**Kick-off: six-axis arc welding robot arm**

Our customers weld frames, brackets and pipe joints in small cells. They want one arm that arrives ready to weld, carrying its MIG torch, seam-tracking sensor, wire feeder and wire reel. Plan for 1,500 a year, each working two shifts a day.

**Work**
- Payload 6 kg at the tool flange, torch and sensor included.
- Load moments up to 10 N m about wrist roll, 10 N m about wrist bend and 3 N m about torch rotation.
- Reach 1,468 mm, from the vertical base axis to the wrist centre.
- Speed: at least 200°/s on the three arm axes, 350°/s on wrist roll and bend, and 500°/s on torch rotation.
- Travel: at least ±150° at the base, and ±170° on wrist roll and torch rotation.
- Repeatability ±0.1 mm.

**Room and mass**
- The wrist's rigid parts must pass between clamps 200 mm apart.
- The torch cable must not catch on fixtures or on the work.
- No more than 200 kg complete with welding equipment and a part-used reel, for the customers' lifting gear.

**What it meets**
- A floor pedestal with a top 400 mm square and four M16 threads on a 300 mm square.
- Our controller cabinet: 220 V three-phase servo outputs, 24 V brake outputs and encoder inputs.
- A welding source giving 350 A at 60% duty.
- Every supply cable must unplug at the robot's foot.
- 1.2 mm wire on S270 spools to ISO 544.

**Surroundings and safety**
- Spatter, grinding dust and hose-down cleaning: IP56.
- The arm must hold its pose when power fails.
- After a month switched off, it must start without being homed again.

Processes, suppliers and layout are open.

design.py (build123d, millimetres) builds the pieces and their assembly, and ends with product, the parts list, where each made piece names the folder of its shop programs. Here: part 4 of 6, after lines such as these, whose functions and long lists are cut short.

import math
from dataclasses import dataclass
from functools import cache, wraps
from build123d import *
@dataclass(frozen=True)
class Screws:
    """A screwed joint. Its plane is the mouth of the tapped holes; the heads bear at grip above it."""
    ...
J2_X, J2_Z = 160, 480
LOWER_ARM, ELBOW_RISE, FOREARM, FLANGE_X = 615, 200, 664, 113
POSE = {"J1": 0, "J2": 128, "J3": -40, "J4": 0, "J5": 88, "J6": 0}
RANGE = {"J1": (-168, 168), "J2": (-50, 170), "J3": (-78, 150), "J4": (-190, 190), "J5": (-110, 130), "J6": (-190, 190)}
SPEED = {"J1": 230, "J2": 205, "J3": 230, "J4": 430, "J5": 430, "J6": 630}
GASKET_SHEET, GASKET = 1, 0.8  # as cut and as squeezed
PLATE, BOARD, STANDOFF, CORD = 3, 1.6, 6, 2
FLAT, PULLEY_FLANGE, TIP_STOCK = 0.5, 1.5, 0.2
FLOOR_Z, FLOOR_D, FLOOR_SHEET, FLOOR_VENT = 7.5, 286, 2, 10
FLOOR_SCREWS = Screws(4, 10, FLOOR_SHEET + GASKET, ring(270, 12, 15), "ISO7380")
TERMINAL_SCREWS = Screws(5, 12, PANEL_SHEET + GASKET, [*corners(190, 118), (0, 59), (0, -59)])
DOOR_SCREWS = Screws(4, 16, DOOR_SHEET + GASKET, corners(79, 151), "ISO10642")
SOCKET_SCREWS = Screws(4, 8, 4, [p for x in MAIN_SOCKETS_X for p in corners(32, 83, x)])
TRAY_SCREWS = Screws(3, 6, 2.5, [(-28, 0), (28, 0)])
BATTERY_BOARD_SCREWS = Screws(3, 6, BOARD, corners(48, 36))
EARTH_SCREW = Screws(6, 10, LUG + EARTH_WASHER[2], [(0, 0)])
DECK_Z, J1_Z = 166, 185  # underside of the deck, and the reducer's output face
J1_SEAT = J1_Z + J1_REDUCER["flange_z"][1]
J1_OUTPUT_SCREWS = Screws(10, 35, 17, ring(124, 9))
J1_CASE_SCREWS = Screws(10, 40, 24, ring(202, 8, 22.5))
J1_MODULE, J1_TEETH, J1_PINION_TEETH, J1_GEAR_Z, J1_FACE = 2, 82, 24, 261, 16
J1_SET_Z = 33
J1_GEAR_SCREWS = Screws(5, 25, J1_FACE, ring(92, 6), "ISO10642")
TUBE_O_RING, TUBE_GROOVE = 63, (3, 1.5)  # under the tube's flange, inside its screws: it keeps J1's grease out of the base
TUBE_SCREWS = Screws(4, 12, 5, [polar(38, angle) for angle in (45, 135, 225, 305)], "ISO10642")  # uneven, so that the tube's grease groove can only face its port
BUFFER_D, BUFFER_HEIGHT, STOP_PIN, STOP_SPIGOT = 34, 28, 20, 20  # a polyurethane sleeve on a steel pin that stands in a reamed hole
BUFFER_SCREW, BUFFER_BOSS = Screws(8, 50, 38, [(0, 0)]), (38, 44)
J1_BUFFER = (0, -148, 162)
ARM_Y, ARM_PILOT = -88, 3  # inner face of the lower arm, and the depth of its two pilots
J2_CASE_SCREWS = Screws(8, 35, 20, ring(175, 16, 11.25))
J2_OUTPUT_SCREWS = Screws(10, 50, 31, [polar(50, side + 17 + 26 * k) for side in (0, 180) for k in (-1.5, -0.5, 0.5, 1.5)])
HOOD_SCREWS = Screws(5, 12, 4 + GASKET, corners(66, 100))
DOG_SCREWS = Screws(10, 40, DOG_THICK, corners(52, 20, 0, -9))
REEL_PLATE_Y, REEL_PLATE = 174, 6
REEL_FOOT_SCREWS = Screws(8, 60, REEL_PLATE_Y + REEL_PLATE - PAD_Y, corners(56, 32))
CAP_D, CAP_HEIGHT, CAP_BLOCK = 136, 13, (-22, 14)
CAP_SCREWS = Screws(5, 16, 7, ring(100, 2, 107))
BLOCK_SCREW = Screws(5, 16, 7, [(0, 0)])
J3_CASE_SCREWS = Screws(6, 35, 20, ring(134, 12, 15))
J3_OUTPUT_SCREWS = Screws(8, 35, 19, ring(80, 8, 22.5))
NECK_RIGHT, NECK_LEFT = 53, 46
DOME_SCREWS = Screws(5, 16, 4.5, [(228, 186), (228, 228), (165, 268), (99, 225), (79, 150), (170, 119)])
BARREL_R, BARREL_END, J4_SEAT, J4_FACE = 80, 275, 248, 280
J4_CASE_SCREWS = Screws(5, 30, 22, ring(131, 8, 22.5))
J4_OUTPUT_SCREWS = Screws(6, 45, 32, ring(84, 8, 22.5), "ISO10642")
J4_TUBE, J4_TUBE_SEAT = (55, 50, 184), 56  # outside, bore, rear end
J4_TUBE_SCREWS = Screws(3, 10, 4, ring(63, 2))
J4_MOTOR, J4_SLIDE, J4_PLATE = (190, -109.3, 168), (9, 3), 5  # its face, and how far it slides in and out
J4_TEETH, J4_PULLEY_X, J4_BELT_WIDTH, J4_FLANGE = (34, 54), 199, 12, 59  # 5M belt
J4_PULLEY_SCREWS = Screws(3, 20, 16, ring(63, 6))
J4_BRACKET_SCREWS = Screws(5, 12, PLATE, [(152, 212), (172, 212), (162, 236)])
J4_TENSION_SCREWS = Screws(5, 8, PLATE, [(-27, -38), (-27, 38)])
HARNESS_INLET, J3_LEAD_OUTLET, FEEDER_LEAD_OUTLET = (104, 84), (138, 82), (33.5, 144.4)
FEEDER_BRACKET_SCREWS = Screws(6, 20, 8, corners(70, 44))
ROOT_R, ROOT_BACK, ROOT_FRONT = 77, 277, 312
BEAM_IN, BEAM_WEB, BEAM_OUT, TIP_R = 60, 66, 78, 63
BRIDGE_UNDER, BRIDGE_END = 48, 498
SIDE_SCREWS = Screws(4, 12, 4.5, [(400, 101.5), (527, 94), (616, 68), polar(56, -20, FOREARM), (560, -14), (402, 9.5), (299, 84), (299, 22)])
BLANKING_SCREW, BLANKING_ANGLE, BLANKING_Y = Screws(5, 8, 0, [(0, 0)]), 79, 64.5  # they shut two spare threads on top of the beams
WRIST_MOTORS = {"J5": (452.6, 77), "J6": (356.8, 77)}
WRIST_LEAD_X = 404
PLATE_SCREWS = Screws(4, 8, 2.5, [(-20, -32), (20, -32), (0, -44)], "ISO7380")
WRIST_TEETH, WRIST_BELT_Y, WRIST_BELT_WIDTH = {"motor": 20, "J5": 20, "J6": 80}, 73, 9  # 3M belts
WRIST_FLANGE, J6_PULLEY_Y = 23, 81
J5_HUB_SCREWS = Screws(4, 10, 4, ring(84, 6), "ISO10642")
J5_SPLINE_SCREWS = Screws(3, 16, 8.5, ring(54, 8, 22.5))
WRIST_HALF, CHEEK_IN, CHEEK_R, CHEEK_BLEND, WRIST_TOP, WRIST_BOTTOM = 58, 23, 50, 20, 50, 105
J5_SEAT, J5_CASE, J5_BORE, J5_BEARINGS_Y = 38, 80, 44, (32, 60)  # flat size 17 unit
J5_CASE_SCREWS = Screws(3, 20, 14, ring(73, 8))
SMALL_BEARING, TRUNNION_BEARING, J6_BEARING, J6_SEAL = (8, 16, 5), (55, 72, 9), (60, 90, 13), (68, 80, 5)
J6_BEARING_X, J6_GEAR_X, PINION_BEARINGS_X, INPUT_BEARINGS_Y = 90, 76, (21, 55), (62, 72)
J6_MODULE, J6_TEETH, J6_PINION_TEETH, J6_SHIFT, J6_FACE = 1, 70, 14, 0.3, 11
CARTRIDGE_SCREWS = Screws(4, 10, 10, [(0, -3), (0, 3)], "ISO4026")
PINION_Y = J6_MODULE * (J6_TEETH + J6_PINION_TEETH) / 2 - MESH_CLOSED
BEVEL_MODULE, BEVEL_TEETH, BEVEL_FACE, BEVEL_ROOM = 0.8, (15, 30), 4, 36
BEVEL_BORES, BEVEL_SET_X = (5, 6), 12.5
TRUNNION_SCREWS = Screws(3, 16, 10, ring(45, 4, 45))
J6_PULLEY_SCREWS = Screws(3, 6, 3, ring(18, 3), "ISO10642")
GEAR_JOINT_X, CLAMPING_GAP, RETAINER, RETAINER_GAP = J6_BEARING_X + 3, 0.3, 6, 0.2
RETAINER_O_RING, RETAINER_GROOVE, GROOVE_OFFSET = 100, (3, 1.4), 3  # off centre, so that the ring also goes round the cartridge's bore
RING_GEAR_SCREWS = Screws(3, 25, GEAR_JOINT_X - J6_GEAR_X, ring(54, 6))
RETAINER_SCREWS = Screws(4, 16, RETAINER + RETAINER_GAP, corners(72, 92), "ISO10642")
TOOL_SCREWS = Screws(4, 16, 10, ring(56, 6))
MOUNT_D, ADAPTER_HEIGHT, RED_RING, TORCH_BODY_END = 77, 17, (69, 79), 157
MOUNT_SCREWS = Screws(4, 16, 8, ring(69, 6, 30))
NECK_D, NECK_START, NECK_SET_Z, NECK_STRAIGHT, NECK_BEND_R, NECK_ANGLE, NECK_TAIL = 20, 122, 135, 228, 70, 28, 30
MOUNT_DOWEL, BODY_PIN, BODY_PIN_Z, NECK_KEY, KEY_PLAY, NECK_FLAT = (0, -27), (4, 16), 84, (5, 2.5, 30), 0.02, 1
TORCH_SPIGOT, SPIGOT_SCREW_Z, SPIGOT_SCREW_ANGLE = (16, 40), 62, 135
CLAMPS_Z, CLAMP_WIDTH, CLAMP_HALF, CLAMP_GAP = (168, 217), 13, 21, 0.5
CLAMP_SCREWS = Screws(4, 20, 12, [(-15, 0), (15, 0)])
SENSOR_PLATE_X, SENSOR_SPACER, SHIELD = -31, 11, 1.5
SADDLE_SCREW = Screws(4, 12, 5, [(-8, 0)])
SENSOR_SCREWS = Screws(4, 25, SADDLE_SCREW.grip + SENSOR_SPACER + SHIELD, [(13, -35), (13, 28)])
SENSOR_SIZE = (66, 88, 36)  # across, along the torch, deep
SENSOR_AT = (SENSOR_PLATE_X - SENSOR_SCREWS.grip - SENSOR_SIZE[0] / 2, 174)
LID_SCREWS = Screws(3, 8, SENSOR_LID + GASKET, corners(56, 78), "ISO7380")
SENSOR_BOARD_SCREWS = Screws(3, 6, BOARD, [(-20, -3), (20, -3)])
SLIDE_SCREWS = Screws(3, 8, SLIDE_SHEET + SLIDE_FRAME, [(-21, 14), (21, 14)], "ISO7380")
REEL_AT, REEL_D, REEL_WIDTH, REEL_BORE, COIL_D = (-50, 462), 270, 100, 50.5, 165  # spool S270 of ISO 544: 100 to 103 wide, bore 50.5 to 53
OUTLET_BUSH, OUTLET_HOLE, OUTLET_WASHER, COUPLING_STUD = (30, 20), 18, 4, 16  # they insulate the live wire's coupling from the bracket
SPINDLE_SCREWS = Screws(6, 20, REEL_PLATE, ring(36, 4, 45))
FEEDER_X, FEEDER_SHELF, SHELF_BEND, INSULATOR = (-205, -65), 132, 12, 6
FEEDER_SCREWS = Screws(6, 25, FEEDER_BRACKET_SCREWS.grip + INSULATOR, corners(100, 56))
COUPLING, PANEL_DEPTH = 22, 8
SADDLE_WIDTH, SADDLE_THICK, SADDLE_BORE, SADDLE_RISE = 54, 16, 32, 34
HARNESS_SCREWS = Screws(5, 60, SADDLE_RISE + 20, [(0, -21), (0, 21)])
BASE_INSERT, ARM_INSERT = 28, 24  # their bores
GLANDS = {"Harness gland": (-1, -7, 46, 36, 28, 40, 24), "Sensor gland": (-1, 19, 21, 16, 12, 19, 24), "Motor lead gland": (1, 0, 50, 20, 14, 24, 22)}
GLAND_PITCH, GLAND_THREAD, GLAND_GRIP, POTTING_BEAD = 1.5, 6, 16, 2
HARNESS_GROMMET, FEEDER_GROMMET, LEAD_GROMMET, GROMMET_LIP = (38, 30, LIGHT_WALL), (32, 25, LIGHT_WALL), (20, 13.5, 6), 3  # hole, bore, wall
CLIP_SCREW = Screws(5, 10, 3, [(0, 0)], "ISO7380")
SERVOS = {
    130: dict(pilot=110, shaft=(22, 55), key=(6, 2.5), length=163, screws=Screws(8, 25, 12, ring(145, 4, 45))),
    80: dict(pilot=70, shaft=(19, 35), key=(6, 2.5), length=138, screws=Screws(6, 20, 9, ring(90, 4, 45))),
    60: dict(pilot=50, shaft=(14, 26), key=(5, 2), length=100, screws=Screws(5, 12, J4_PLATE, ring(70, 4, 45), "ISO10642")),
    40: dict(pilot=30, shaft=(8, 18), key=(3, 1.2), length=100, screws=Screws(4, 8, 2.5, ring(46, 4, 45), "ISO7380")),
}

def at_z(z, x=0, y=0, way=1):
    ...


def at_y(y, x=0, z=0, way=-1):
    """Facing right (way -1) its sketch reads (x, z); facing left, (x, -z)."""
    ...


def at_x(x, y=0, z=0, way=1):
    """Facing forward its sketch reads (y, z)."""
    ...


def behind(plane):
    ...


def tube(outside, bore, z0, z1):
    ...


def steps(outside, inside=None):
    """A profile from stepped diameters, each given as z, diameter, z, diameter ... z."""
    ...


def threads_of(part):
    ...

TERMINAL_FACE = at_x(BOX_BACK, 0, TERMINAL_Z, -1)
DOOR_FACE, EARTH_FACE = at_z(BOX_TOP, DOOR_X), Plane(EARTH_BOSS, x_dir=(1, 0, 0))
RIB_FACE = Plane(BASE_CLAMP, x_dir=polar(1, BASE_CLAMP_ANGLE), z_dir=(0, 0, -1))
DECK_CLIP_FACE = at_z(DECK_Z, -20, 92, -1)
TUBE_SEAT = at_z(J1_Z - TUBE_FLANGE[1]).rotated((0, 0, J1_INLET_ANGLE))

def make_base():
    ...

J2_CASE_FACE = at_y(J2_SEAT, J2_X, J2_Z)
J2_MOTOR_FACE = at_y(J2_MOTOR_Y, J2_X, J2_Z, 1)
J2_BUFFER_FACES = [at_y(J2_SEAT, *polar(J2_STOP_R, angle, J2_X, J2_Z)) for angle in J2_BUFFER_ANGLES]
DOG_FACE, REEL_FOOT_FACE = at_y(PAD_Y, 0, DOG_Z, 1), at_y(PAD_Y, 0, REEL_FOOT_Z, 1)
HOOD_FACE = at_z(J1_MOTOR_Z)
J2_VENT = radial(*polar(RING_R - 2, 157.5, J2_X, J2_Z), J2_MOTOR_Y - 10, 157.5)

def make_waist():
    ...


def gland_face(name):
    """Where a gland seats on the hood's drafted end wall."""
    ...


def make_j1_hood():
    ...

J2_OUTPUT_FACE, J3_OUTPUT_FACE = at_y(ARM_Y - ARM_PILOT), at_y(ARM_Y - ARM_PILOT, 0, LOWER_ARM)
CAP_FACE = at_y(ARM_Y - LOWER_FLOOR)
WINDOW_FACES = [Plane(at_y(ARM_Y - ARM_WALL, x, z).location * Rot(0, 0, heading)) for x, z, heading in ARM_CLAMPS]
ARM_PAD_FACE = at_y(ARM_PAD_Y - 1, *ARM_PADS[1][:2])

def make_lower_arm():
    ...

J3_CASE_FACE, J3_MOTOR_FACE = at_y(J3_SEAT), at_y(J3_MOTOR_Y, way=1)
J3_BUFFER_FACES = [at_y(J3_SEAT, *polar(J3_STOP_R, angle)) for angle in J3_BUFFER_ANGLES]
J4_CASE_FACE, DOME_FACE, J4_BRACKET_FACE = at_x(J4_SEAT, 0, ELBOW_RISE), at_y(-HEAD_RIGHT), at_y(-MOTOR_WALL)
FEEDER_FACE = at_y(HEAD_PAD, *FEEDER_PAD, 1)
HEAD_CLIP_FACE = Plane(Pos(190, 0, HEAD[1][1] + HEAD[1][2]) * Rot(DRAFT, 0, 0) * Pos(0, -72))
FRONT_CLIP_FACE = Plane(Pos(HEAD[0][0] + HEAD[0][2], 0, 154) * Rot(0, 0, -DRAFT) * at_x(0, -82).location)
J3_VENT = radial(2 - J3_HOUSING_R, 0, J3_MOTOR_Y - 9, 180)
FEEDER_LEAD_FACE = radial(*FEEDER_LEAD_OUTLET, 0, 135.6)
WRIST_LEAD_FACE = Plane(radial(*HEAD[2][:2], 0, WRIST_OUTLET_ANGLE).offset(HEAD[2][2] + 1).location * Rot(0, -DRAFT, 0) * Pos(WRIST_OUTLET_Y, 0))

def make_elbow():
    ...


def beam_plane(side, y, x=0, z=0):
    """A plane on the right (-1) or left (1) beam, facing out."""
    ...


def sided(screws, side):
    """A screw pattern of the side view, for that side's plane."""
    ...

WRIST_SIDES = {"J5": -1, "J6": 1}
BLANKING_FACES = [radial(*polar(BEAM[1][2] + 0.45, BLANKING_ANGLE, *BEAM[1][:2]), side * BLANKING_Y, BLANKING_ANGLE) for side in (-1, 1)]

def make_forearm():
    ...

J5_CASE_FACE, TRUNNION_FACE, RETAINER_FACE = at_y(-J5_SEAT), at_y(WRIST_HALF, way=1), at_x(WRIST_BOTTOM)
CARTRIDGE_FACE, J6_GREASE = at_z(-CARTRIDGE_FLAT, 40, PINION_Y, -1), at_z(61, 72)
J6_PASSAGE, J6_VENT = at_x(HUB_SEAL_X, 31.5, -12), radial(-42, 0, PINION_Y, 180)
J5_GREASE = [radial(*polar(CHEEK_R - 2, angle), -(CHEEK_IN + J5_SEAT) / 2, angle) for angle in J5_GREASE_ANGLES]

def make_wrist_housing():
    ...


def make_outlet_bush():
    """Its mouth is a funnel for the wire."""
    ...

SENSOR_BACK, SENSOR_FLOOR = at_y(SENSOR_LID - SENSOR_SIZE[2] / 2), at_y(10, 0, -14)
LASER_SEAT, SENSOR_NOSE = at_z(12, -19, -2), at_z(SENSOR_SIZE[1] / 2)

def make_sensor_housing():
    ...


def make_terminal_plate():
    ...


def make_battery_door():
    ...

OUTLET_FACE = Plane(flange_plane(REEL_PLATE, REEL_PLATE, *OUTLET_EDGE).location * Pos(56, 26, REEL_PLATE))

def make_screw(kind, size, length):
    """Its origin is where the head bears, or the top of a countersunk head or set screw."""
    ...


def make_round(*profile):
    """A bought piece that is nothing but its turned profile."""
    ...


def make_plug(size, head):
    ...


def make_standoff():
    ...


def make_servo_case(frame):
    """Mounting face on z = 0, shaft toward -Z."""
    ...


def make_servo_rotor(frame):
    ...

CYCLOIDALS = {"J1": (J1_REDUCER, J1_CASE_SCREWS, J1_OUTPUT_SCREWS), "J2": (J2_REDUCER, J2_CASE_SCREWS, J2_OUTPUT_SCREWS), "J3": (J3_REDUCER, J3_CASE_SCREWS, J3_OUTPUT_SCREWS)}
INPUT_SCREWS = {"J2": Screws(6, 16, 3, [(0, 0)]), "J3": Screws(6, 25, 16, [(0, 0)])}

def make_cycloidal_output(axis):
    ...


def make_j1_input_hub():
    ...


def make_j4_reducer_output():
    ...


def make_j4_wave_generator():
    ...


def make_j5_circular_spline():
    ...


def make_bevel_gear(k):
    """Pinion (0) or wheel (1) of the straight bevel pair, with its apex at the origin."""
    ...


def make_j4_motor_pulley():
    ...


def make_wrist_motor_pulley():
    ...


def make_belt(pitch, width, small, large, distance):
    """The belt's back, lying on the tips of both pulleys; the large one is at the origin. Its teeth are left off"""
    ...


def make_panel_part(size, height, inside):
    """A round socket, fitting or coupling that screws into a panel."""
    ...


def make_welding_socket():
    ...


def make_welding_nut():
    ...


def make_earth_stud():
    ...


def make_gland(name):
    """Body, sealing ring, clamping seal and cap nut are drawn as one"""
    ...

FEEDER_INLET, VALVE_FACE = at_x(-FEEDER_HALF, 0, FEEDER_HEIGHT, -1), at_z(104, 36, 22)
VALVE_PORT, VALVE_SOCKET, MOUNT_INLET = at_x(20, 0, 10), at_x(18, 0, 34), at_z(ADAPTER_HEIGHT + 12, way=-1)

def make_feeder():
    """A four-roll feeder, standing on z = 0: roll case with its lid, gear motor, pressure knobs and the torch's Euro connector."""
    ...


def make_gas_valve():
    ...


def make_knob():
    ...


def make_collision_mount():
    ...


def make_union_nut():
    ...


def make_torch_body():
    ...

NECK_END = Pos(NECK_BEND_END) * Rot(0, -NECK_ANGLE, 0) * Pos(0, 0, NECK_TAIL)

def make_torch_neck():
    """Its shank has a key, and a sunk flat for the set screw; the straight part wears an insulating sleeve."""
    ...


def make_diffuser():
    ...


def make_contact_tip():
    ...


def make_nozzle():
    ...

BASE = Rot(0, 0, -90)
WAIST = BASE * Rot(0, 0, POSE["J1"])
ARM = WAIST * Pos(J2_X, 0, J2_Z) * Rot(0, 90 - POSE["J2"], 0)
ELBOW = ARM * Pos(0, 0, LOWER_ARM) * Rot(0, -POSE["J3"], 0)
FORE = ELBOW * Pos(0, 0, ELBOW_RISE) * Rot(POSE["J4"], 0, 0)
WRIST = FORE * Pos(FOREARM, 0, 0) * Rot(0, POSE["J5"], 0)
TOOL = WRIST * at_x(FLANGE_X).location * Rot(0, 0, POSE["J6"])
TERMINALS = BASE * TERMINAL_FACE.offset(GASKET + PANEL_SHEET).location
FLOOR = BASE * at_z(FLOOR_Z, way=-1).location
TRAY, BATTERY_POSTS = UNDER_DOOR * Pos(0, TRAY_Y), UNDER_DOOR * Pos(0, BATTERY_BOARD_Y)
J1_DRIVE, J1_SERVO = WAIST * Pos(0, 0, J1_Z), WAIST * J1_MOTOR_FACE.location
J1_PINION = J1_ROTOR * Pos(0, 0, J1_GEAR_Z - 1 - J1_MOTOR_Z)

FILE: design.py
J2_DRIVE, J2_SERVO = WAIST * at_y(ARM_Y - ARM_PILOT, J2_X, J2_Z, 1).location, WAIST * J2_MOTOR_FACE.location
J3_DRIVE, J3_SERVO = ELBOW * at_y(ARM_Y - ARM_PILOT, way=1).location, ELBOW * J3_MOTOR_FACE.location
J4_DRIVE, J4_SERVO = ELBOW * J4_CASE_FACE.location, ELBOW * at_x(*J4_MOTOR, -1).location
J4_PULLEY, J4_MOTOR_PULLEY = ELBOW * at_x(J4_PULLEY_X, 0, ELBOW_RISE).location, ELBOW * at_x(J4_PULLEY_X + 0.5, *J4_MOTOR[1:]).location
J5_AXIS, J5_OUTPUT = FORE * at_y(0, FOREARM).location, WRIST * at_y(0).location
J6_AXIS, J6_PINION, TRUNNION = WRIST * at_x(0).location, WRIST * at_x(0, PINION_Y).location, WRIST * at_y(0, way=1).location
J6_GEAR, J6_INPUT = J6_AXIS * Rot(0, 0, 90), TRUNNION * Rot(0, 0, 180)
WRIST_PULLEY_Y = WRIST_BELT_Y - 0.5 - PULLEY_FLANGE
WRIST_SERVO = {axis: FORE * behind(beam_plane(side, BEAM_WEB, *WRIST_MOTORS[axis])).location for axis, side in WRIST_SIDES.items()}
MOTOR_PULLEY = {axis: FORE * beam_plane(side, WRIST_PULLEY_Y, *WRIST_MOTORS[axis]).location for axis, side in WRIST_SIDES.items()}
J5_PULLEY = J5_AXIS * Pos(0, 0, WRIST_PULLEY_Y)
SERVO_CASES = {"J1": J1_SERVO, "J2": J2_SERVO * Rot(0, 0, 90), "J3": J3_SERVO * Rot(0, 0, 180), "J4": J4_SERVO * Rot(0, 0, 180), **WRIST_SERVO}
CAP = ARM * CAP_FACE.location
BUFFERS = {"J1": [BASE * Pos(*J1_BUFFER)], "J2": [WAIST * f.location for f in J2_BUFFER_FACES], "J3": [ELBOW * f.location for f in J3_BUFFER_FACES]}
FEEDER = ELBOW * Pos(sum(FEEDER_X) / 2, 0, FEEDER_SHELF + INSULATOR)
REEL_BRACKET, REEL = WAIST * at_y(REEL_PLATE_Y, way=1).location, WAIST * at_y(REEL_PLATE_Y + REEL_PLATE, *REEL_AT, 1).location
SENSOR = TOOL * Pos(SENSOR_AT[0], 0, SENSOR_AT[1])
SENSOR_SIDE = SENSOR * at_x(SENSOR_SIZE[0] / 2).location
TORCH_END, TORCH_INLET = TOOL * NECK_END, TOOL * MOUNT_INLET.location
OUTLET = REEL_BRACKET * OUTLET_FACE.location
CONDUIT_ENDS = [OUTLET * Pos(0, 0, OUTLET_WASHER), FEEDER * FEEDER_INLET.location]
OUTPUTS = {"J1": BASE * at_z(J1_Z, way=-1).location, "J2": ARM * J2_OUTPUT_FACE.location, "J3": ARM * J3_OUTPUT_FACE.location, "J4": FORE * at_x(J4_FACE).location}
SMALL_BEARINGS = [shaft * Pos(0, 0, z) for shaft, places in ((J5_AXIS, J5_BEARINGS_Y), (J6_PINION, PINION_BEARINGS_X), (J6_INPUT, INPUT_BEARINGS_Y)) for z in places]
OVER, ACROSS = Rot(180, 0, 0), Rot(0, 0, 90)

HARNESS_CLAMPS = [BASE * RIB_FACE.location, *(ARM * face.location for face in WINDOW_FACES)]
INSERTS = [place * at_x(0, 0, SADDLE_RISE).location for place in HARNESS_CLAMPS]
J1_HOOD = WAIST * HOOD_FACE.offset(GASKET).location
GLAND_SEATS = {name: J1_HOOD * gland_face(name).location for name in GLANDS}
GLAND_MOUTHS = {name: place * Pos(0, 0, GLANDS[name][-1]) for name, place in GLAND_SEATS.items()}
# The clips of the sensor's conduit
CLIPS = {"Deck clip": BASE * DECK_CLIP_FACE.location, "Arm pad clip": ARM * ARM_PAD_FACE.location * Rot(0, 0, 55),
         "Head clip": ELBOW * HEAD_CLIP_FACE.location, "Front clip": ELBOW * FRONT_CLIP_FACE.location * Rot(0, 0, -48)}
INLET, WRIST_OUTLET = ELBOW * at_y(-NECK_RIGHT, *HARNESS_INLET).location, ELBOW * WRIST_LEAD_FACE.location
GUIDE, FEEDER_LEADS = ELBOW * at_x(0, 0, ELBOW_RISE).location, ELBOW * FEEDER_LEAD_FACE.location
VENTS = [WAIST * J2_VENT.location, ELBOW * J3_VENT.location, *(WRIST * mouth.location for mouth in (*J5_GREASE, J6_VENT))]
J3_OUTLET, WRIST_INLET = ELBOW * at_y(NECK_LEFT, *J3_LEAD_OUTLET, 1).location, FORE * at_z(BRIDGE_UNDER, WRIST_LEAD_X, way=-1).location
# Where a bundle passes a wall, its wires are spread and potted, which fills the gland or grommet round each one of them.
# Each plug: what it fills, its mouth, diameter and length, and the wires' ways, drawn as one bore of their summed section
POTTINGS = {
    "Harness potting-1": ("Harness gland", GLAND_MOUTHS["Harness gland"], GLANDS["Harness gland"][4], GLAND_GRIP, 21.4),
    "Motor lead potting-1": ("Motor lead gland", GLAND_MOUTHS["Motor lead gland"], GLANDS["Motor lead gland"][4], GLAND_GRIP, 9.9),
    **{name: (grommet, face * Pos(0, 0, GROMMET_LIP), bore, wall + GROMMET_LIP, wires) for name, grommet, face, (_, bore, wall), wires in (
        ("Inlet potting-1", "Harness grommet", INLET, HARNESS_GROMMET, 21.4), ("Feeder lead potting-1", "Feeder grommet", FEEDER_LEADS, FEEDER_GROMMET, 18),
        ("J3 lead potting-1", "Lead grommet-1", J3_OUTLET, LEAD_GROMMET, 6.1),
        ("Wrist lead potting-1", "Lead grommet-3", WRIST_OUTLET, LEAD_GROMMET, 8.3), ("Wrist lead potting-2", "Lead grommet-2", WRIST_INLET, LEAD_GROMMET, 8.3))},
}


def up(z):
    return Pos(0, 0, z)


def belt_between(large, small, pitch, width, teeth):
    """A belt round two placed pulleys, in the plane of the small one's teeth."""
    to = (small.inverse() * large).position
    return small * Pos(to.X, to.Y, PULLEY_FLANGE + 0.5) * Rot(0, 0, math.degrees(math.atan2(-to.Y, -to.X))) * make_belt(pitch, width, *teeth, round(math.hypot(to.X, to.Y), 3))


def set_screw(hub, z, tip, size, length):
    """A set screw along a hub's +X, with its tip at that radius."""
    return [hub * at_x(tip, 0, z).location], Screws(size, length, length, [(0, 0)], "ISO4026")


WRIST_SET_Z = PULLEY_FLANGE + (WRIST_BELT_WIDTH + 1) / 2
# Every screwed joint: the body that carries it, its planes, and its pattern.
FASTENINGS = {
    "Cable tube screw": ("base", [BASE * TUBE_SEAT.location], TUBE_SCREWS),
    "J1 output screw": ("base", [OUTPUTS["J1"]], J1_OUTPUT_SCREWS),
    "J1 buffer screw": ("base", [place * up(-STOP_SPIGOT) for place in BUFFERS["J1"]], BUFFER_SCREW),
    "Terminal plate screw": ("base", [BASE * TERMINAL_FACE.location], TERMINAL_SCREWS),
    "Socket screw": ("base", [TERMINALS], SOCKET_SCREWS),
    "Door screw": ("base", [BASE * DOOR_FACE.location], DOOR_SCREWS),
    "Floor screw": ("base", [FLOOR], FLOOR_SCREWS),
    "Tray screw": ("base", [TRAY], TRAY_SCREWS),
    "Battery board screw": ("base", [BATTERY_POSTS * up(STANDOFF)], BATTERY_BOARD_SCREWS),
    "Base clamp screw": ("base", HARNESS_CLAMPS[:1], HARNESS_SCREWS),
    "Deck clip screw": ("base", [CLIPS["Deck clip"]], CLIP_SCREW),
    "Earth screw": ("base", [BASE * EARTH_FACE.location], EARTH_SCREW),
    "J1 case screw": ("waist", [WAIST * up(J1_SEAT) * OVER], J1_CASE_SCREWS),
    "J1 gear screw": ("J1 input", [WAIST * up(J1_GEAR_Z)], J1_GEAR_SCREWS),
    "J1 set screw": ("J1 rotor", *set_screw(J1_PINION, J1_SET_Z, SERVOS[130]["shaft"][0] / 2 + SERVOS[130]["key"][1], 5, 6)),
    "J1 motor screw": ("waist", [J1_SERVO], SERVOS[130]["screws"]),
    "Stop dog screw": ("waist", [WAIST * DOG_FACE.location], DOG_SCREWS),
    "Hood screw": ("waist", [WAIST * HOOD_FACE.location], HOOD_SCREWS),
    "J2 case screw": ("waist", [WAIST * J2_CASE_FACE.location], J2_CASE_SCREWS),
    "J2 motor screw": ("waist", [J2_SERVO], SERVOS[130]["screws"]),
    "J2 input screw": ("J2 rotor", [J2_SERVO * OVER * up(SERVOS[130]["shaft"][1])], INPUT_SCREWS["J2"]),
    "J2 buffer screw": ("waist", [place * up(-STOP_SPIGOT) for place in BUFFERS["J2"]], BUFFER_SCREW),
    "Reel bracket screw": ("waist", [WAIST * REEL_FOOT_FACE.location], REEL_FOOT_SCREWS),
    "Spindle screw": ("waist", [REEL * OVER], SPINDLE_SCREWS),
    "J2 output screw": ("lower arm", [OUTPUTS["J2"]], J2_OUTPUT_SCREWS),
    "Shoulder cap screw": ("lower arm", [CAP], CAP_SCREWS),
    "Tie block screw": ("lower arm", [CAP * Pos(*CAP_BLOCK, CAP_HEIGHT)], BLOCK_SCREW),
    "Arm clamp screw": ("lower arm", HARNESS_CLAMPS[1:], HARNESS_SCREWS),
    "Pad clip screw": ("lower arm", [CLIPS["Arm pad clip"]], CLIP_SCREW),
    "J3 output screw": ("lower arm", [OUTPUTS["J3"]], J3_OUTPUT_SCREWS),
    "J3 case screw": ("elbow", [ELBOW * J3_CASE_FACE.location], J3_CASE_SCREWS),
    "J3 motor screw": ("elbow", [J3_SERVO], SERVOS[80]["screws"]),
    "J3 input screw": ("J3 rotor", [J3_SERVO * OVER * up(SERVOS[80]["shaft"][1])], INPUT_SCREWS["J3"]),
    "J3 buffer screw": ("elbow", [place * up(-STOP_SPIGOT) for place in BUFFERS["J3"]], BUFFER_SCREW),
    "Head clip screw": ("elbow", [CLIPS["Head clip"]], CLIP_SCREW),
    "Front clip screw": ("elbow", [CLIPS["Front clip"]], CLIP_SCREW),
    "J4 case screw": ("elbow", [J4_DRIVE], J4_CASE_SCREWS),
    "J4 pulley screw": ("J4 input", [J4_PULLEY * up(J4_PULLEY_SCREWS.grip) * OVER], J4_PULLEY_SCREWS),
    "J4 set screw": ("J4 rotor", *set_screw(J4_MOTOR_PULLEY * ACROSS, PULLEY_FLANGE + (J4_BELT_WIDTH + 1) / 2, SERVOS[60]["shaft"][0] / 2, 5, 12)),
    "J4 motor screw": ("elbow", [J4_SERVO * OVER], SERVOS[60]["screws"]),
    "J4 tension screw": ("elbow", [J4_SERVO * OVER * up(J4_PLATE)], J4_TENSION_SCREWS),
    "J4 bracket screw": ("elbow", [ELBOW * J4_BRACKET_FACE.location], J4_BRACKET_SCREWS),
    "Elbow cover screw": ("elbow", [ELBOW * DOME_FACE.location], DOME_SCREWS),
    "Feeder bracket screw": ("elbow", [ELBOW * FEEDER_FACE.location], FEEDER_BRACKET_SCREWS),
    "Feeder screw": ("elbow", [FEEDER * OVER], FEEDER_SCREWS),
    "J4 output screw": ("forearm", [OUTPUTS["J4"]], J4_OUTPUT_SCREWS),
    "J4 tube screw": ("forearm", [FORE * at_x(ROOT_FRONT).location], J4_TUBE_SCREWS),
    "Blanking screw": ("forearm", [FORE * face.location for face in BLANKING_FACES], BLANKING_SCREW),
    "J5 hub screw": ("forearm", [J5_AXIS * up(BEAM_WEB)], J5_HUB_SCREWS),

    "J5 spline screw": ("forearm", [J5_AXIS * up(WRIST_HALF)], J5_SPLINE_SCREWS),
    "J5 pulley set screw": ("J5 input", *set_screw(J5_PULLEY * ACROSS, WRIST_SET_Z, SMALL_BEARING[0] / 2 - 0.01, 3, 3)),
    **{f"{axis} set screw": (f"{axis} rotor", *set_screw(MOTOR_PULLEY[axis] * ACROSS, WRIST_SET_Z, SERVOS[40]["shaft"][0] / 2, 3, 3)) for axis in WRIST_SIDES},
    **{f"{axis} motor screw": ("forearm", [WRIST_SERVO[axis] * OVER], SERVOS[40]["screws"]) for axis in WRIST_SIDES},
    **{f"{axis} plate screw": ("forearm", [FORE * beam_plane(side, BEAM_WEB, *WRIST_MOTORS[axis]).location], sided(PLATE_SCREWS, side)) for axis, side in WRIST_SIDES.items()},
    **{f"{axis} cover screw": ("forearm", [FORE * beam_plane(side, BEAM_OUT).location], sided(SIDE_SCREWS, side)) for axis, side in WRIST_SIDES.items()},
    "J5 case screw": ("wrist", [J5_OUTPUT * up(J5_SEAT)], J5_CASE_SCREWS),
    "Trunnion screw": ("wrist", [TRUNNION * up(WRIST_HALF)], TRUNNION_SCREWS),
    "Cartridge screw": ("wrist", [WRIST * CARTRIDGE_FACE.location], CARTRIDGE_SCREWS),
    "Retainer screw": ("wrist", [WRIST * RETAINER_FACE.location], RETAINER_SCREWS),
    "J6 pulley screw": ("J6 input", [J6_INPUT * up(J6_PULLEY_Y)], J6_PULLEY_SCREWS),
    "Bevel set screw": ("J6 pinion", *set_screw(J6_PINION, BEVEL_SET_X, BEVEL_BORES[1] / 2 - FLAT, 3, 4)),
    "Ring gear screw": ("tool", [J6_GEAR * up(GEAR_JOINT_X) * OVER], RING_GEAR_SCREWS),
    "Tool screw": ("tool", [TOOL], TOOL_SCREWS),
    "Mount screw": ("tool", [TOOL * up(ADAPTER_HEIGHT)], MOUNT_SCREWS),
    "Spigot set screw": ("tool", *set_screw(TOOL * Rot(0, 0, SPIGOT_SCREW_ANGLE), SPIGOT_SCREW_Z, TORCH_SPIGOT[0] / 2 - 1, 6, 10)),
    "Neck set screw": ("tool", *set_screw(TOOL * Rot(0, 0, -90), NECK_SET_Z, NECK_D / 2 - NECK_FLAT, 6, 10)),
    "Saddle screw": ("tool", [TOOL * at_x(SENSOR_PLATE_X, 0, z, -1).location for z in CLAMPS_Z], SADDLE_SCREW),
    "Clamp screw": ("tool", [TOOL * at_y(-CLAMP_GAP, 0, z, 1).location for z in CLAMPS_Z], CLAMP_SCREWS),
    "Sensor screw": ("tool", [SENSOR_SIDE], SENSOR_SCREWS),
    "Sensor board screw": ("tool", [SENSOR * SENSOR_FLOOR.offset(STANDOFF).location], SENSOR_BOARD_SCREWS),
    "Sensor lid screw": ("tool", [SENSOR * SENSOR_BACK.location], LID_SCREWS),
    "Slide screw": ("tool", [SENSOR * SENSOR_NOSE.location], SLIDE_SCREWS),
}


def screwed(name):
    _, planes, s = FASTENINGS[name]
    return [plane * Pos(*p, s.grip) * make_screw(s.kind, s.size, s.length) for plane in planes for p in s.points]


def potting(copy):
    """In a grommet, a bead on each face keys it in."""
    filled, mouth, outside, length, wires = POTTINGS[copy]
    if filled in GLANDS:
        return mouth * make_round(*tube(outside, wires, -length, 0))
    wide, end = outside + 2 * POTTING_BEAD, -length - POTTING_BEAD
    return mouth * make_round(*steps((end, wide, -length, outside, 0, wide, POTTING_BEAD), (end, wires, POTTING_BEAD)))


# ---------------------------------------------------------------- parts list

BLUE, BLACK, GREY, TEAL = "#0f86dc paint", "#161616 paint", "#6d6e70 paint", "#1d5a66 paint"
IRON, CAST, DIE_CAST, BAR = "ductile iron", "aluminium A356", "aluminium A380", "aluminium 6061-T6"
STEEL, SHAFT, GEAR, RUBBER = "mild steel S235", "alloy steel 42CrMo4", "case-hardening steel 16MnCr5", "rubber NBR"
MADE = {
    (IRON, BLUE): ["Base", "Waist", "Lower arm"],
    (CAST, BLUE): ["Elbow", "Forearm", "Wrist housing"],
    (DIE_CAST, BLUE): ["J1 hood", "Elbow cover", "Right cover", "Left cover"],
    (BAR, BLUE): ["Shoulder cap", "Tie block", "Battery door"],
    (BAR, BLACK): ["Reel spacer", "Slide frame"],
    (BAR, TEAL): ["Sensor housing", "Sensor lid"],
    (BAR, "#3c3f44 paint"): ["Bearing retainer"],
    (BAR, "aluminium"): ["J4 pulley", "Guide tube", "J6 pulley", "J5 hub", "Wrist trunnion", "Trunnion spacer", "Harness saddle", "Harness cap",
                         "Torch adapter", "Neck saddle", "Neck cap", "Sensor plate", "Sensor spacer", "Reel spindle", "Brake cup"],
    (GEAR, "steel"): ["J1 centre gear", "J1 pinion"],
    (SHAFT, "steel"): ["J6 pinion shaft", "J6 ring gear"],
    (SHAFT, "blackened steel"): ["J1 cable tube", "J5 shaft", "J6 input shaft", "Pinion cartridge", "Tool flange", "Stop pin"],
    (STEEL, BLUE): ["Terminal plate"],
    (STEEL, "zinc steel"): ["Floor cover", "J4 motor bracket", "J4 motor plate", "Wrist motor plate"],
    ("stainless steel 304", "steel"): ["Reel spring"],
    (STEEL, BLACK): ["Feeder bracket", "Stop dog"],
    (STEEL, GREY): ["Reel bracket"],
    (RUBBER, "black rubber"): ["Terminal gasket", "Door gasket", "Floor gasket", "Elbow gasket", "Side gasket", "Hood gasket", "Sensor gasket"],
    ("acetal (POM)", "black plastic"): ["J4 cable tube", "Feeder insulator", "Outlet bush", "Outlet washer"],
    ("ABS", "grey plastic"): ["Battery tray"],
    ("PC", "clear"): ["Reel guard", "Spatter slide"],
    ("copper", "copper"): ["Spatter shield"],
    ("FR4", "green"): ["Battery board", "Sensor board"],
}
# Servos: frame, watts, rated and brake torque in N m, amps, grams.
MOTORS = {"J1": (130, 1500, 4.8, 8, 8.2, 7000), "J2": (130, 2000, 6.4, 10, 10.2, 7800), "J3": (80, 1000, 3.2, 3.8, 5.2, 3400),
          "J4": (60, 200, 0.64, 1.3, 1.5, 1300), "J5": (40, 100, 0.32, 0.32, 1.0, 650), "J6": (40, 100, 0.32, 0.32, 1.0, 650)}
REDUCER_RATIO = {"J1": 32.54, "J2": 141, "J3": 107.66, "J4": 50, "J5": 80}


def bought(name, finish, grams, part=None, **more):
    return {"bought": name, "finish": finish, "grams": grams, **({"threads": threads_of(part)} if part else {}), **more}


def piece_list():
    pieces = {name: {"folder": name.lower().replace(" ", "_"), "material": material, "finish": finish} for (material, finish), names in MADE.items() for name in names}
    with_threads = {"Base": make_base, "Waist": make_waist, "Lower arm": make_lower_arm, "Elbow": make_elbow, "Forearm": make_forearm, "Wrist housing": make_wrist_housing,
                    "Terminal plate": make_terminal_plate, "Sensor housing": make_sensor_housing, "Outlet bush": make_outlet_bush, "Battery door": make_battery_door, "J1 hood": make_j1_hood}
    for name, make in with_threads.items():
        pieces[name]["threads"] = threads_of(make())
    for axis, (frame, watts, torque, brake, _, grams) in MOTORS.items():
        servo = f"{axis} AC servo motor {frame} frame 220 V {watts} W {torque} N m, {6000 if frame <= 60 else 5000} rpm at most, with shaft seal, 24 V brake {brake} N m and multi-turn absolute encoder"
        pieces[f"{axis} servo"] = bought(servo, BLACK, 0.75 * grams, make_servo_case(frame) if frame <= 60 else None)
        pieces[f"{axis} rotor"] = bought(servo, "steel", 0.25 * grams, make_servo_rotor(frame) if frame > 60 else None)
    for axis, size, grams in (("J1", "hollow, RV-50C class", (6500, 7000, 1100)), ("J2", "RV-80N class", (2800, 5800, 250)), ("J3", "RV-25N class", (1500, 2700, 170))):
        reducer = f"cycloidal reducer {size}, ratio {REDUCER_RATIO[axis]}, with angular-contact main bearings and output seal"
        pieces[f"{axis} reducer case"] = bought(reducer, "steel" if axis == "J1" else BLUE, grams[0])
        pieces[f"{axis} reducer output"] = bought(reducer, "blackened steel", grams[1], make_cycloidal_output(axis))
        pieces[f"{axis} reducer input"] = bought(reducer, "steel", grams[2], make_j1_input_hub() if axis == "J1" else None)
        pieces[f"{axis} O-ring"] = {"bought": f"ORING {CYCLOIDALS[axis][0]['body'] - 3}x{CORD}", "material": RUBBER}
    j4 = "strain wave reducer size 32, ratio 50, large-bore unit (FBS class) with crossed roller bearing and lip seals"
    j5 = "strain wave reducer size 17, ratio 80, flat unit with crossed roller bearing"
    for name, kind, grams in (("J1", "ball bearing 6814 70x90x10", 134), ("Trunnion", "ball bearing 6811-2RS 55x72x9", 83), ("J6", "crossed roller bearing CRBH6013 60x90x13", 300), ("Wrist", "ball bearing 688-2RS 8x16x5", 4)):
        pieces.update({f"{name} bearing {side} ring": bought(kind, "steel", grams / 2) for side in ("inner", "outer")})
    pieces.update({name: bought("polyamide conduit clip NW 9 with latch, for one M5 screw", "black plastic", 3, material="PA6") for name in CLIPS})
    for (name, (_, _, _, thread, bore, *_)), (kind, grams) in zip(GLANDS.items(), (("cable gland", 115), ("conduit gland with inner cable seal,", 26), ("cable gland", 38))):
        pieces[name] = bought(f"nickel-plated brass {kind} M{thread}x{GLAND_PITCH}, IP68, to {bore} across", "chrome", grams, make_gland(name))
    for copy in POTTINGS:
        pieces[copy[:-2]] = bought("two-part silicone potting compound, non-sag", "black rubber", round(1.2e-3 * potting(copy).volume, 1), material="silicone")
    pieces.update({name: {"bought": f"{s.kind} M{s.size}x{s.length}" + " with thread lock" * (name not in FITTED_DRY), **({"finish": BLUE} if name in PAINTED_OVER else {})} for name, (_, _, s) in FASTENINGS.items()})
    return pieces | {
        "J4 reducer case": bought(j4, "steel", 1300),
        "J4 reducer output": bought(j4, "steel", 1100, make_j4_reducer_output()),
        "J4 wave generator": bought(j4, "steel", 500, make_j4_wave_generator()),
        "J5 flexspline": bought(j5, "steel", 170),
        "J5 circular spline": bought(j5, "steel", 200, make_j5_circular_spline()),
        "J5 wave generator": bought(j5, "steel", 70),
        "Bevel pinion": bought("hardened straight bevel gear module 0.8, 15 teeth, of a lapped pair", "steel", 6),
        "Bevel wheel": bought("hardened straight bevel gear module 0.8, 30 teeth, of a lapped pair", "steel", 19, make_bevel_gear(1)),
        "J5 shim": bought("bearing shim ring 12x15.8x0.5 for a seat of 16, its thickness chosen at assembly in steps of 0.05", "steel", 0.3),
        "Cartridge shim": bought("shim DIN 988 12x18x1, its thickness chosen at assembly", "steel", 1),
        "Bevel shim": bought("shim DIN 988 5x10x0.3, its thickness chosen at assembly", "steel", 0.14),
        "J4 motor pulley": bought("flanged timing pulley HTD 34-5M, bore 14 with keyway", "aluminium", 80, make_j4_motor_pulley()),
        "Wrist motor pulley": bought("flanged steel timing pulley HTD 20-3M, bore 8 with keyway", "steel", 21, make_wrist_motor_pulley()),
        "J4 belt": bought("toothed belt HTD 450-5M, 12 wide", "black rubber", 20, material="rubber"),
        "J5 belt": bought("toothed belt HTD 510-3M, 9 wide", "black rubber", 12, material="rubber"),
        "J6 belt": bought("toothed belt HTD 786-3M, 9 wide", "black rubber", 18, material="rubber"),
        "J5 key": bought("parallel key DIN 6885 3x3x8", "steel", 0.5),
        "Tool dowel": {"bought": "ISO2338 4x10"},
        "Mount dowel": {"bought": "ISO2338 4x10"},
        "Torch body pin": {"bought": "ISO2338 4x16"},
        "Link dowel": {"bought": "ISO2338 6x16"},
        "Cup pin": {"bought": "ISO2338 4x24"},
        "Guard pin": {"bought": "ISO2338 4x10"},
        "J1 lip seal": bought("radial shaft seal 60x70x7", "black rubber", 13, material=RUBBER),
        "J1 tube O-ring": {"bought": f"ORING {TUBE_O_RING}x{CORD}", "material": RUBBER},
        "J4 tube O-ring": {"bought": f"ORING {J4_TUBE[0]}x{CORD}", "material": RUBBER},
        "Retainer O-ring": {"bought": f"ORING {RETAINER_O_RING}x{CORD}", "material": RUBBER},
        "J6 lip seal": bought("radial shaft seal 68x80x5", "black rubber", 12, material=RUBBER),
        "J6 hub seal": bought("radial shaft seal 48x58x4", "black rubber", 6, material=RUBBER),
        "Wrist shaft seal": bought("radial shaft seal 8x14x4", "black rubber", 1, material=RUBBER),
        "Grease plug": bought("taper plug DIN 906 M10x1", "zinc steel", 4, make_plug(10, 0)),
        "Wrist grease plug": bought("screw plug M6", "blackened steel", 2, make_plug(6, 2)),
        "Vent plug": bought("headless screw plug M6 with thread sealant", BLUE, 1, make_plug(6, 0)),
        "Stop buffer": bought("polyurethane tube 34 x 20, 95 Shore A", "#14548c plastic", 20, material="TPU"),
        "Motor socket": bought("heavy-duty panel socket size 10B, modular insert with 8 poles of 16 A, 34 of 10 A and earth", GREY, 220),
        "Encoder socket": bought("heavy-duty panel socket size 10B, 42 poles, coded for signals", GREY, 220),
        "Welding socket": bought("insulated welding panel socket 35-70, 400 A, keyed against turning", "black plastic", 130, make_welding_socket()),
        "Welding socket nut": bought("back nut M30x1.5", "brass", 25, make_welding_nut()),
        "Feeder socket": bought("M17 panel socket, 9 poles", "chrome", 25, make_panel_part(16, 18, PANEL_DEPTH)),
        "Gas fitting": bought("bulkhead push-in fitting for 6 mm hose", "brass", 15, make_panel_part(12, 20, PANEL_DEPTH)),
        "Sensor socket": bought("M12 panel socket, 8 poles", "chrome", 12, make_panel_part(12, 14, PANEL_DEPTH)),
        "Earth stud": bought("earth stud M6", "brass", 8, make_earth_stud()),
        "Earth nut": {"bought": "ISO4032 M6"},
        "Earth washer": bought("serrated lock washer DIN 6798 A 6.4", "zinc steel", 0.4),
        "Vent membrane": bought(f"push-in membrane vent in a rubber body, IP67, for a hole of {FLOOR_VENT}", "black rubber", 1, material=RUBBER),
        "Cell pad": bought("self-adhesive foam pad, 3 thick", "black rubber", 1, material="foam"),
        "Backup cell": bought("lithium thionyl chloride primary cell ER14505 3.6 V in an insulating sleeve, with lead", "#e8871e plastic", 18),
        "Door standoff": bought("hexagon standoff M3x6, male-female", "brass", 1, make_standoff()),
        "Sensor standoff": bought("hexagon standoff M3x6, male-female", "brass", 1, make_standoff()),
        "Harness grommet": bought("split clamping grommet 38", "black rubber", 8, material=RUBBER),
        "Feeder grommet": bought("split clamping grommet 32", "black rubber", 6, material=RUBBER),
        "Guide seal": bought("radial shaft seal 55x63x5", "black rubber", 7, material=RUBBER),
        "Base clamp insert": bought(f"slit rubber clamp insert {SADDLE_BORE} x {BASE_INSERT}", "black rubber", 6, material=RUBBER),
        "Arm clamp insert": bought(f"slit rubber clamp insert {SADDLE_BORE} x {ARM_INSERT}", "black rubber", 10, material=RUBBER),
        "Tube lip": bought("rubber edge ring for a 60 tube", "black rubber", 7, material=RUBBER),
        "Lead grommet": bought("split clamping grommet 20", "black rubber", 3, material=RUBBER),
        "Collision mount": bought("hollow torch collision mount with a normally closed switch, its live core insulated from the flange", BLACK, 620, make_collision_mount()),
        "Feeder plug": bought("Euro torch cable plug 350 A with gas spigot and two control pins", "brass", 90),
        "Feeder union nut": bought("union nut M33x2 of the Euro torch plug", "black plastic", 18, make_union_nut()),
        "Spigot screw cap": bought("screw plug M6", "chrome", 2, make_plug(6, 2)),
        "Torch plug": bought("torch cable plug 350 A, torch end, with gas seal and two switch contacts", "brass", 130),
        "Mount ring": bought("anodised spacer ring of the torch mount", "#e0405a paint", 45),
        "Torch body": bought("MIG robot torch body 350 A", "#242424 plastic", 340, make_torch_body()),
        "Torch neck": bought("MIG torch swan neck 350 A", "#2e2a28 plastic", 230, make_torch_neck()),
        "Gas diffuser": bought("MIG gas diffuser and tip holder", "brass", 55, make_diffuser()),
        "Contact tip": bought("MIG contact tip M6, 1.2 mm", "copper", 9, make_contact_tip()),
        "Gas nozzle": bought("MIG gas nozzle 20, plated copper on an insulating bush", "chrome", 50, make_nozzle()),
        "Sensor window": bought("narrow-band filter glass 660 nm", "clear", 6, material="glass"),
        "Line laser": bought("line laser module 660 nm, 5 V 0.4 W", "brass", 10),
        "Seam camera": bought("CMOS profile camera module with lens, processor and Ethernet, 5 V 1.5 W", "black plastic", 18),
        "Wire feeder": bought("four-roll robot wire feeder 24 V 80 W, 1 to 18 m/min, in an insulating case", "#2a2a2c paint", 4200, make_feeder()),
        "Gas valve": bought("shielding gas solenoid valve 24 V 4 W", "brass", 130, make_gas_valve()),
        "Conduit coupling": bought("wire conduit quick coupling", "chrome", 20, make_panel_part(12, COUPLING, COUPLING_STUD)),
        "Reel brake felt": bought("self-adhesive felt friction washer 70x50.5x3", "grey felt", 2, material="felt"),
        "Wire spool": bought("plastic spool S270 of 1.2 mm welding wire, part used", "#55565a plastic", 650),
        "Welding wire": bought("plastic spool S270 of 1.2 mm welding wire, part used", "copper", 6500),
        "Reel knob": bought("star knob M10x16", "black plastic", 45, make_knob()),
    }


# ---------------------------------------------------------------- mechanism


def point(frame, *p):
    return [round(v, 3) for v in (frame * Pos(*(p or (0, 0, 0)))).position]


def way(frame, *d):
    return [round(v, 6) for v in ((frame * Pos(*(d or (0, 0, 1)))).position - frame.position).normalized()]


def copies(*names):
    """Copies by name: "Pin" is Pin-1, ("Pin", 3) is Pin-1 to Pin-3, and a screwed joint's name is all its screws."""
    found = []
    for name in names:
        if name in FASTENINGS:
            name = (name, len(FASTENINGS[name][1]) * len(FASTENINGS[name][2].points))
        found += [f"{name[0]}-{k + 1}" for k in range(name[1])] if isinstance(name, tuple) else [name if name[0] == "@" or name[-2] == "-" else name + "-1"]
    return found


def buffer(k):
    return f"Stop pin-{k}", f"Stop buffer-{k}"


INNER, OUTER = "Wrist bearing inner ring-{}".format, "Wrist bearing outer ring-{}".format
PAINTED_OVER = ("J1 buffer screw", "J2 buffer screw", "J3 buffer screw", "J2 output screw", "J3 output screw", "Shoulder cap screw", "Tie block screw", "J5 cover screw", "J6 cover screw", "Blanking screw",
                "J2 case screw", "J3 case screw", "J4 output screw", "Elbow cover screw")
FITTED_DRY = ("Tray screw", "Slide screw", "Earth screw")  # thread lock would crack ABS and polycarbonate, and insulate the bond
# The belts run, but are listed with the link that they run in
CARRIED = {
    "base": ["Base"],
    "waist": ["Waist", "J1 reducer case", "J1 O-ring", "J1 bearing outer ring", "J1 lip seal", "J1 servo", "Stop dog", "Grease plug-2", "Vent plug-1", "J2 reducer case", "J2 O-ring", "J2 servo",
              *buffer(2), *buffer(3), "Hood gasket", "J1 hood", *GLANDS, "Harness potting", "Motor lead potting", "Reel spacer", "Reel bracket", "Reel spindle", ("Reel brake felt", 2),
              "Brake cup", "Reel spring", "Cup pin", "Guard pin", "Reel guard", "Reel knob", "Outlet bush", "Outlet washer", "Conduit coupling-1"],
    "lower arm": ["Lower arm", "J2 reducer output", "J3 reducer output", "Link dowel-2", "Link dowel-3", "Shoulder cap", "Tie block", "Grease plug-3", "Grease plug-4",
                  "Harness saddle-2", "Harness saddle-3", ("Arm clamp insert", 2), "Harness cap-2", "Harness cap-3", "Arm pad clip"],
    "elbow": ["Elbow", "J3 reducer case", "J3 O-ring", "J3 servo", *buffer(4), *buffer(5), "Vent plug-2", "Guide tube", "Guide seal", "Feeder grommet",
              "Elbow gasket", "Elbow cover", "J4 reducer case", "J4 motor bracket", "J4 motor plate", "J4 servo", "Feeder union nut", "Inlet potting", "Feeder lead potting", "J3 lead potting", "Wrist lead potting-1",
              "J4 belt", "Feeder bracket", "Feeder insulator", "Wire feeder", "Feeder plug", "Gas valve", "Conduit coupling-2", "Harness grommet", "Lead grommet-1", "Lead grommet-3", "Head clip", "Front clip"],
    "forearm": ["Forearm", "J4 reducer output", "Link dowel-4", "J4 cable tube", "J4 tube O-ring", ("Side gasket", 2), "Right cover", "Left cover", ("Wrist motor plate", 2), "J5 servo", "J6 servo", "J5 belt", "J6 belt",
                "J5 hub", "Wrist shaft seal-1", "J5 circular spline", OUTER(2), "Trunnion bearing outer ring", "Lead grommet-2", "Wrist lead potting-2"],
    "wrist": ["Wrist housing", "J5 flexspline", "J5 shim", *map(OUTER, (1, 3, 4, 5, 6)), "Wrist grease plug", "Vent plug-3", "Vent plug-4", "Vent plug-5", "Wrist trunnion", "Wrist shaft seal-2", "Trunnion bearing inner ring", "Trunnion spacer",
              "Pinion cartridge", "Cartridge shim", "J6 bearing outer ring", "Retainer O-ring", "Bearing retainer", "J6 lip seal", "J6 hub seal"],
    "tool": ["Tool flange", "J6 ring gear", "J6 bearing inner ring", "Tool dowel", "Torch adapter", "Mount dowel", "Collision mount", "Torch plug", "Spigot screw cap", "Mount ring", "Torch body", "Torch body pin", "Torch neck", "Gas diffuser",
             "Contact tip", "Gas nozzle", ("Neck saddle", 2), ("Neck cap", 2), "Sensor plate", ("Sensor spacer", 2), "Spatter shield", "Sensor housing", "Sensor gasket", "Sensor lid",
             "Sensor window", "Spatter slide", "Slide frame", "Line laser", "Seam camera", ("Sensor standoff", 2), "Sensor board", "Sensor socket-2"],
    "J1 input": ["J1 reducer input", "J1 centre gear", "J1 bearing inner ring"],
    "J1 rotor": ["J1 rotor", "J1 pinion"],
    "J2 rotor": ["J2 rotor", "J2 reducer input"],
    "J3 rotor": ["J3 rotor", "J3 reducer input"],
    "J4 input": ["J4 wave generator", "J4 pulley"],
    "J4 rotor": ["J4 rotor", "J4 motor pulley"],
    "J5 input": ["J5 shaft", ("J5 key", 2), "J5 wave generator", "Wrist motor pulley-3", INNER(1), INNER(2)],
    "J5 rotor": ["J5 rotor", "Wrist motor pulley-1"],
    "J6 pinion": ["J6 pinion shaft", "Bevel wheel", INNER(3), INNER(4)],
    "J6 input": ["J6 input shaft", "Bevel pinion", "Bevel shim", "J6 pulley", INNER(5), INNER(6)],
    "J6 rotor": ["J6 rotor", "Wrist motor pulley-2"],
    "reel": ["Wire spool", "Welding wire"],
}
BODIES = {body: copies(*names, *(name for name, (on, _, _) in FASTENINGS.items() if on == body)) for body, names in CARRIED.items()}

# The small bearings are tight on their shafts and a light push in their housings, where each pair bears on opposed shoulders.
# Lip seals, grommets and the m6 dowels are drawn at the size of their seats, without the oversize that they are sold with
PRESSED = [
    ("J1 bearing inner ring", "J1 reducer input"), ("J1 bearing outer ring", "Waist"), ("J1 lip seal", "Waist"), ("Guide seal", "Guide tube"),
    ("Feeder grommet", "Elbow"), ("Trunnion bearing inner ring", "Wrist trunnion"), ("Trunnion bearing outer ring", "Forearm"),
    ("J6 bearing inner ring", "Tool flange"), ("J6 bearing outer ring", "Wrist housing"), ("J6 lip seal", "Bearing retainer"),
    ("Tool dowel", "Tool flange"), ("Harness grommet", "Elbow"), ("Lead grommet-1", "Elbow"), ("Lead grommet-2", "Forearm"), ("Lead grommet-3", "Elbow"),
    ("Mount dowel", "Torch adapter"), ("Torch body pin", "Collision mount"), ("Vent membrane", "Floor cover"),
    ("J6 hub seal", "Wrist housing"), ("Wrist shaft seal-1", "J5 hub"), ("Wrist shaft seal-2", "Wrist trunnion"), ("Cup pin", "Reel spindle"), ("Guard pin", "Reel spindle"),
    *((f"Link dowel-{k}", f"J{k} reducer output") for k in (1, 2, 3)), ("Link dowel-4", "Forearm"),
    *((INNER(k), shaft) for k, shaft in enumerate(["J5 shaft"] * 2 + ["J6 pinion shaft"] * 2 + ["J6 input shaft"] * 2, 1)),
    *((OUTER(k), housing) for k, housing in enumerate(["Wrist housing", "J5 hub"] + ["Pinion cartridge"] * 2 + ["Wrist trunnion"] * 2, 1)),
]
BONDED = [
    ("Bevel pinion", "J6 input shaft"), ("Bevel wheel", "J6 pinion shaft"), ("J5 wave generator", "J5 shaft"),  # retaining compound, besides the flats and the key
    ("Tube lip", "J1 cable tube"), ("Guide tube", "Elbow"), ("Reel brake felt-1", "Reel spindle"), ("Reel brake felt-2", "Brake cup"),
    *((optic, "Sensor housing") for optic in ("Sensor window", "Line laser", "Seam camera")),
    *map(buffer, range(1, 6)), ("Cell pad", "Battery door"),
    *((copy, filled) for copy, (filled, *_) in POTTINGS.items() if filled in GLANDS),
]
JOINS = [
    *([*copies(a, b), "press"] for a, b in PRESSED),
    *([*copies(a, b), "glue"] for a, b in BONDED),
    *([saddle, "Torch neck-1", "clamp"] for saddle in copies(("Neck saddle", 2), ("Neck cap", 2))),
]


def hinge(name, on, moves, frame, axis=(0, 0, 1), **more):
    travel = {"range": [end - POSE[name] for end in RANGE[name]]} if name in RANGE else {}
    return {"name": name, "type": "hinge", "on": on, "moves": moves, "at": point(frame), "axis": way(frame, *axis), **travel, **more}


JOINTS = [
    hinge("J1", "base", "waist", J1_DRIVE),
    hinge("J2", "waist", "lower arm", J2_DRIVE, (0, 0, -1)),
    hinge("J3", "lower arm", "elbow", J3_DRIVE, (0, 0, -1)),
    hinge("J4", "elbow", "forearm", J4_DRIVE),
    hinge("J5", "forearm", "wrist", TRUNNION),
    hinge("J6", "wrist", "tool", TOOL),
    *(hinge(name, on, name, frame) for name, on, frame in (
        ("J1 input", "waist", WAIST * up(J1_GEAR_Z)), ("J1 rotor", "waist", J1_SERVO), ("J2 rotor", "waist", J2_SERVO), ("J3 rotor", "elbow", J3_SERVO),
        ("J4 input", "elbow", J4_PULLEY), ("J4 rotor", "elbow", J4_MOTOR_PULLEY), ("J5 input", "forearm", J5_PULLEY), ("J5 rotor", "forearm", MOTOR_PULLEY["J5"]),
        ("J6 pinion", "wrist", J6_PINION), ("J6 input", "wrist", J6_INPUT * up(J6_PULLEY_Y)), ("J6 rotor", "forearm", MOTOR_PULLEY["J6"]))),
    hinge("reel", "waist", "reel", REEL, holds_by=["Reel brake felt-2", "Wire spool-1"]),
]


def couple(follows, drive, follower, driver, **how):
    return {"follows": follows, "drive": drive, "between": copies(follower, driver), **how}


COUPLES = [
    couple("J1 input", "J1", "J1 reducer input", "J1 reducer output", ratio=-REDUCER_RATIO["J1"], unit=True),
    couple("J1 rotor", "J1 input", "J1 pinion", "J1 centre gear", ratio=-J1_TEETH / J1_PINION_TEETH),
    couple("J2 rotor", "J2", "J2 reducer input", "J2 reducer output", ratio=-REDUCER_RATIO["J2"], unit=True),
    couple("J3 rotor", "J3", "J3 reducer input", "J3 reducer output", ratio=REDUCER_RATIO["J3"], unit=True),
    couple("J4 input", "J4", "J4 wave generator", "J4 reducer output", ratio=-REDUCER_RATIO["J4"], unit=True),
    couple("J4 rotor", "J4 input", "J4 motor pulley", "J4 pulley", belt="J4 belt-1"),
    couple("J5 input", "J5", "J5 wave generator", "J5 flexspline", ratio=REDUCER_RATIO["J5"], unit=True),
    couple("J5 rotor", "J5 input", "Wrist motor pulley-1", "Wrist motor pulley-3", belt="J5 belt-1"),
    couple("J6 pinion", "J6", "J6 pinion shaft", "J6 ring gear", ratio=-J6_TEETH / J6_PINION_TEETH),
    couple("J6 input", "J6 pinion", "Bevel pinion", "Bevel wheel", ratio=-BEVEL_TEETH[1] / BEVEL_TEETH[0]),
    # The J6 pulley turns about the J5 axis, so the J6 motor also makes up for every move of J5; only its ratio to J6 is given
    couple("J6 rotor", "J6 input", "Wrist motor pulley-2", "J6 pulley", belt="J6 belt-1"),
]
GEARING = {
    **REDUCER_RATIO,
    "J1": REDUCER_RATIO["J1"] * J1_TEETH / J1_PINION_TEETH,
    "J4": REDUCER_RATIO["J4"] * J4_TEETH[1] / J4_TEETH[0],
    "J5": REDUCER_RATIO["J5"] * WRIST_TEETH["J5"] / WRIST_TEETH["motor"],
    "J6": WRIST_TEETH["J6"] / WRIST_TEETH["motor"] * BEVEL_TEETH[1] / BEVEL_TEETH[0] * J6_TEETH / J6_PINION_TEETH,
}
EFFICIENCY = {"J1": 0.8, "J2": 0.8, "J3": 0.8, "J4": 0.85, "J5": 0.7, "J6": 0.85}
IDLE_TORQUE = {"J4": 0.32}  # N m at the motor, which the seals and grease of the large-bore unit take before any load
# What the gearing bears at the joint, rated and peak, in N m: the reducers by their class, J2's peak by its output screws, J6 by its bevel pair. The controller limits the motors to it.
GEAR_LIMIT = {"J1": (490, 1225), "J2": (784, 1500), "J3": (245, 612), "J4": (43, 92), "J5": (15, 29), "J6": (6, 10)}
RATED, PEAK = ({axis: min(GEAR_LIMIT[axis][k], math.floor((overload * MOTORS[axis][2] - IDLE_TORQUE.get(axis, 0)) * GEARING[axis] * EFFICIENCY[axis])) for axis in RANGE} for k, overload in enumerate((1, 2.5)))
DRIVES = [
    {"joint": axis, "by": copies(f"{axis} servo", f"{axis} rotor"), "rated": RATED[axis], "peak": PEAK[axis], "speed": SPEED[axis], "brake": True,
     **({"with": "J5"} if axis == "J6" else {})}
    for axis in RANGE
]

# ---------------------------------------------------------------- order of assembly

UP, DOWN, LEFT, RIGHT = [0, 0, 1], [0, 0, -1], way(BASE, 0, 1, 0), way(BASE, 0, -1, 0)
AHEAD, ASTERN, TOOLWARD, WRISTWARD = way(FORE, 1, 0, 0), way(FORE, -1, 0, 0), way(TOOL), way(TOOL, 0, 0, -1)


def first(*names):
    return {"put": copies(*names)}


def put(source, travel, *names):
    return {"put": copies(*names), "from": source, "travel": travel}


def fasten(name):
    _, planes, screws = FASTENINGS[name]
    return put(way(planes[0]), screws.length + 25, name)


def group(name, *steps_of):
    return {"group": name, "steps": list(steps_of)}


def rings(name):
    return (INNER(name), OUTER(name)) if isinstance(name, int) else (f"{name} bearing inner ring", f"{name} bearing outer ring")


def reducer(axis):
    return [f"{axis} reducer {part}" for part in ("case", "output", "input")]


def servo(axis):
    return f"{axis} servo", f"{axis} rotor"


def stops(source, travel, *numbers):
    sleeved = [group(f"stop {k}", first(buffer(k)[0]), put(source, 25, buffer(k)[1])) for k in numbers]
    return sleeved, [put(source, travel, f"@stop {k}") for k in numbers]


def laid_in(name):
    # The belts are endless, not wound: each is slipped over its pulleys with the motor slid in, then tensioned on the slots
    return {"put": copies(name), "in_place": "wound"}


def wrist_drive(axis, k, side):
    """The belt goes on before the plate's screws, while the motor still slides far enough for it to pass the pulleys' flanges."""
    return [
        group(f"{axis} drive", first(*servo(axis)), put(side, 25, f"Wrist motor plate-{k}"), fasten(f"{axis} motor screw"), put(side, 25, f"Wrist motor pulley-{k}"), fasten(f"{axis} set screw")),
        put(side, 140, f"@{axis} drive"), laid_in(f"{axis} belt"), fasten(f"{axis} plate screw"),
    ]


J1_STOPS, J2_STOPS, J3_STOPS = stops(UP, 40, 1), stops(RIGHT, 60, 2, 3), stops(RIGHT, 80, 4, 5)
ORDER = [
    # Grease, and the liquid sealant on the reducers' faces, the J5 hub, the trunnion and the motors' flanges, are left off
    # J1 goes into the waist on the bench, and the base is screwed on from below.
    first("Waist"), *J1_STOPS[0], *J2_STOPS[0], *J3_STOPS[0],
    # The dowel is pressed first, while an anvil still reaches the back of the reducer's carrier.
    group("J1 gearing", first(*reducer("J1")), put(DOWN, 20, "Link dowel-1"), put(UP, 70, "J1 O-ring"), put(UP, 40, "J1 centre gear"), fasten("J1 gear screw"), put(UP, 20, *rings("J1"))),
    put(DOWN, 120, "@J1 gearing"), fasten("J1 case screw"),
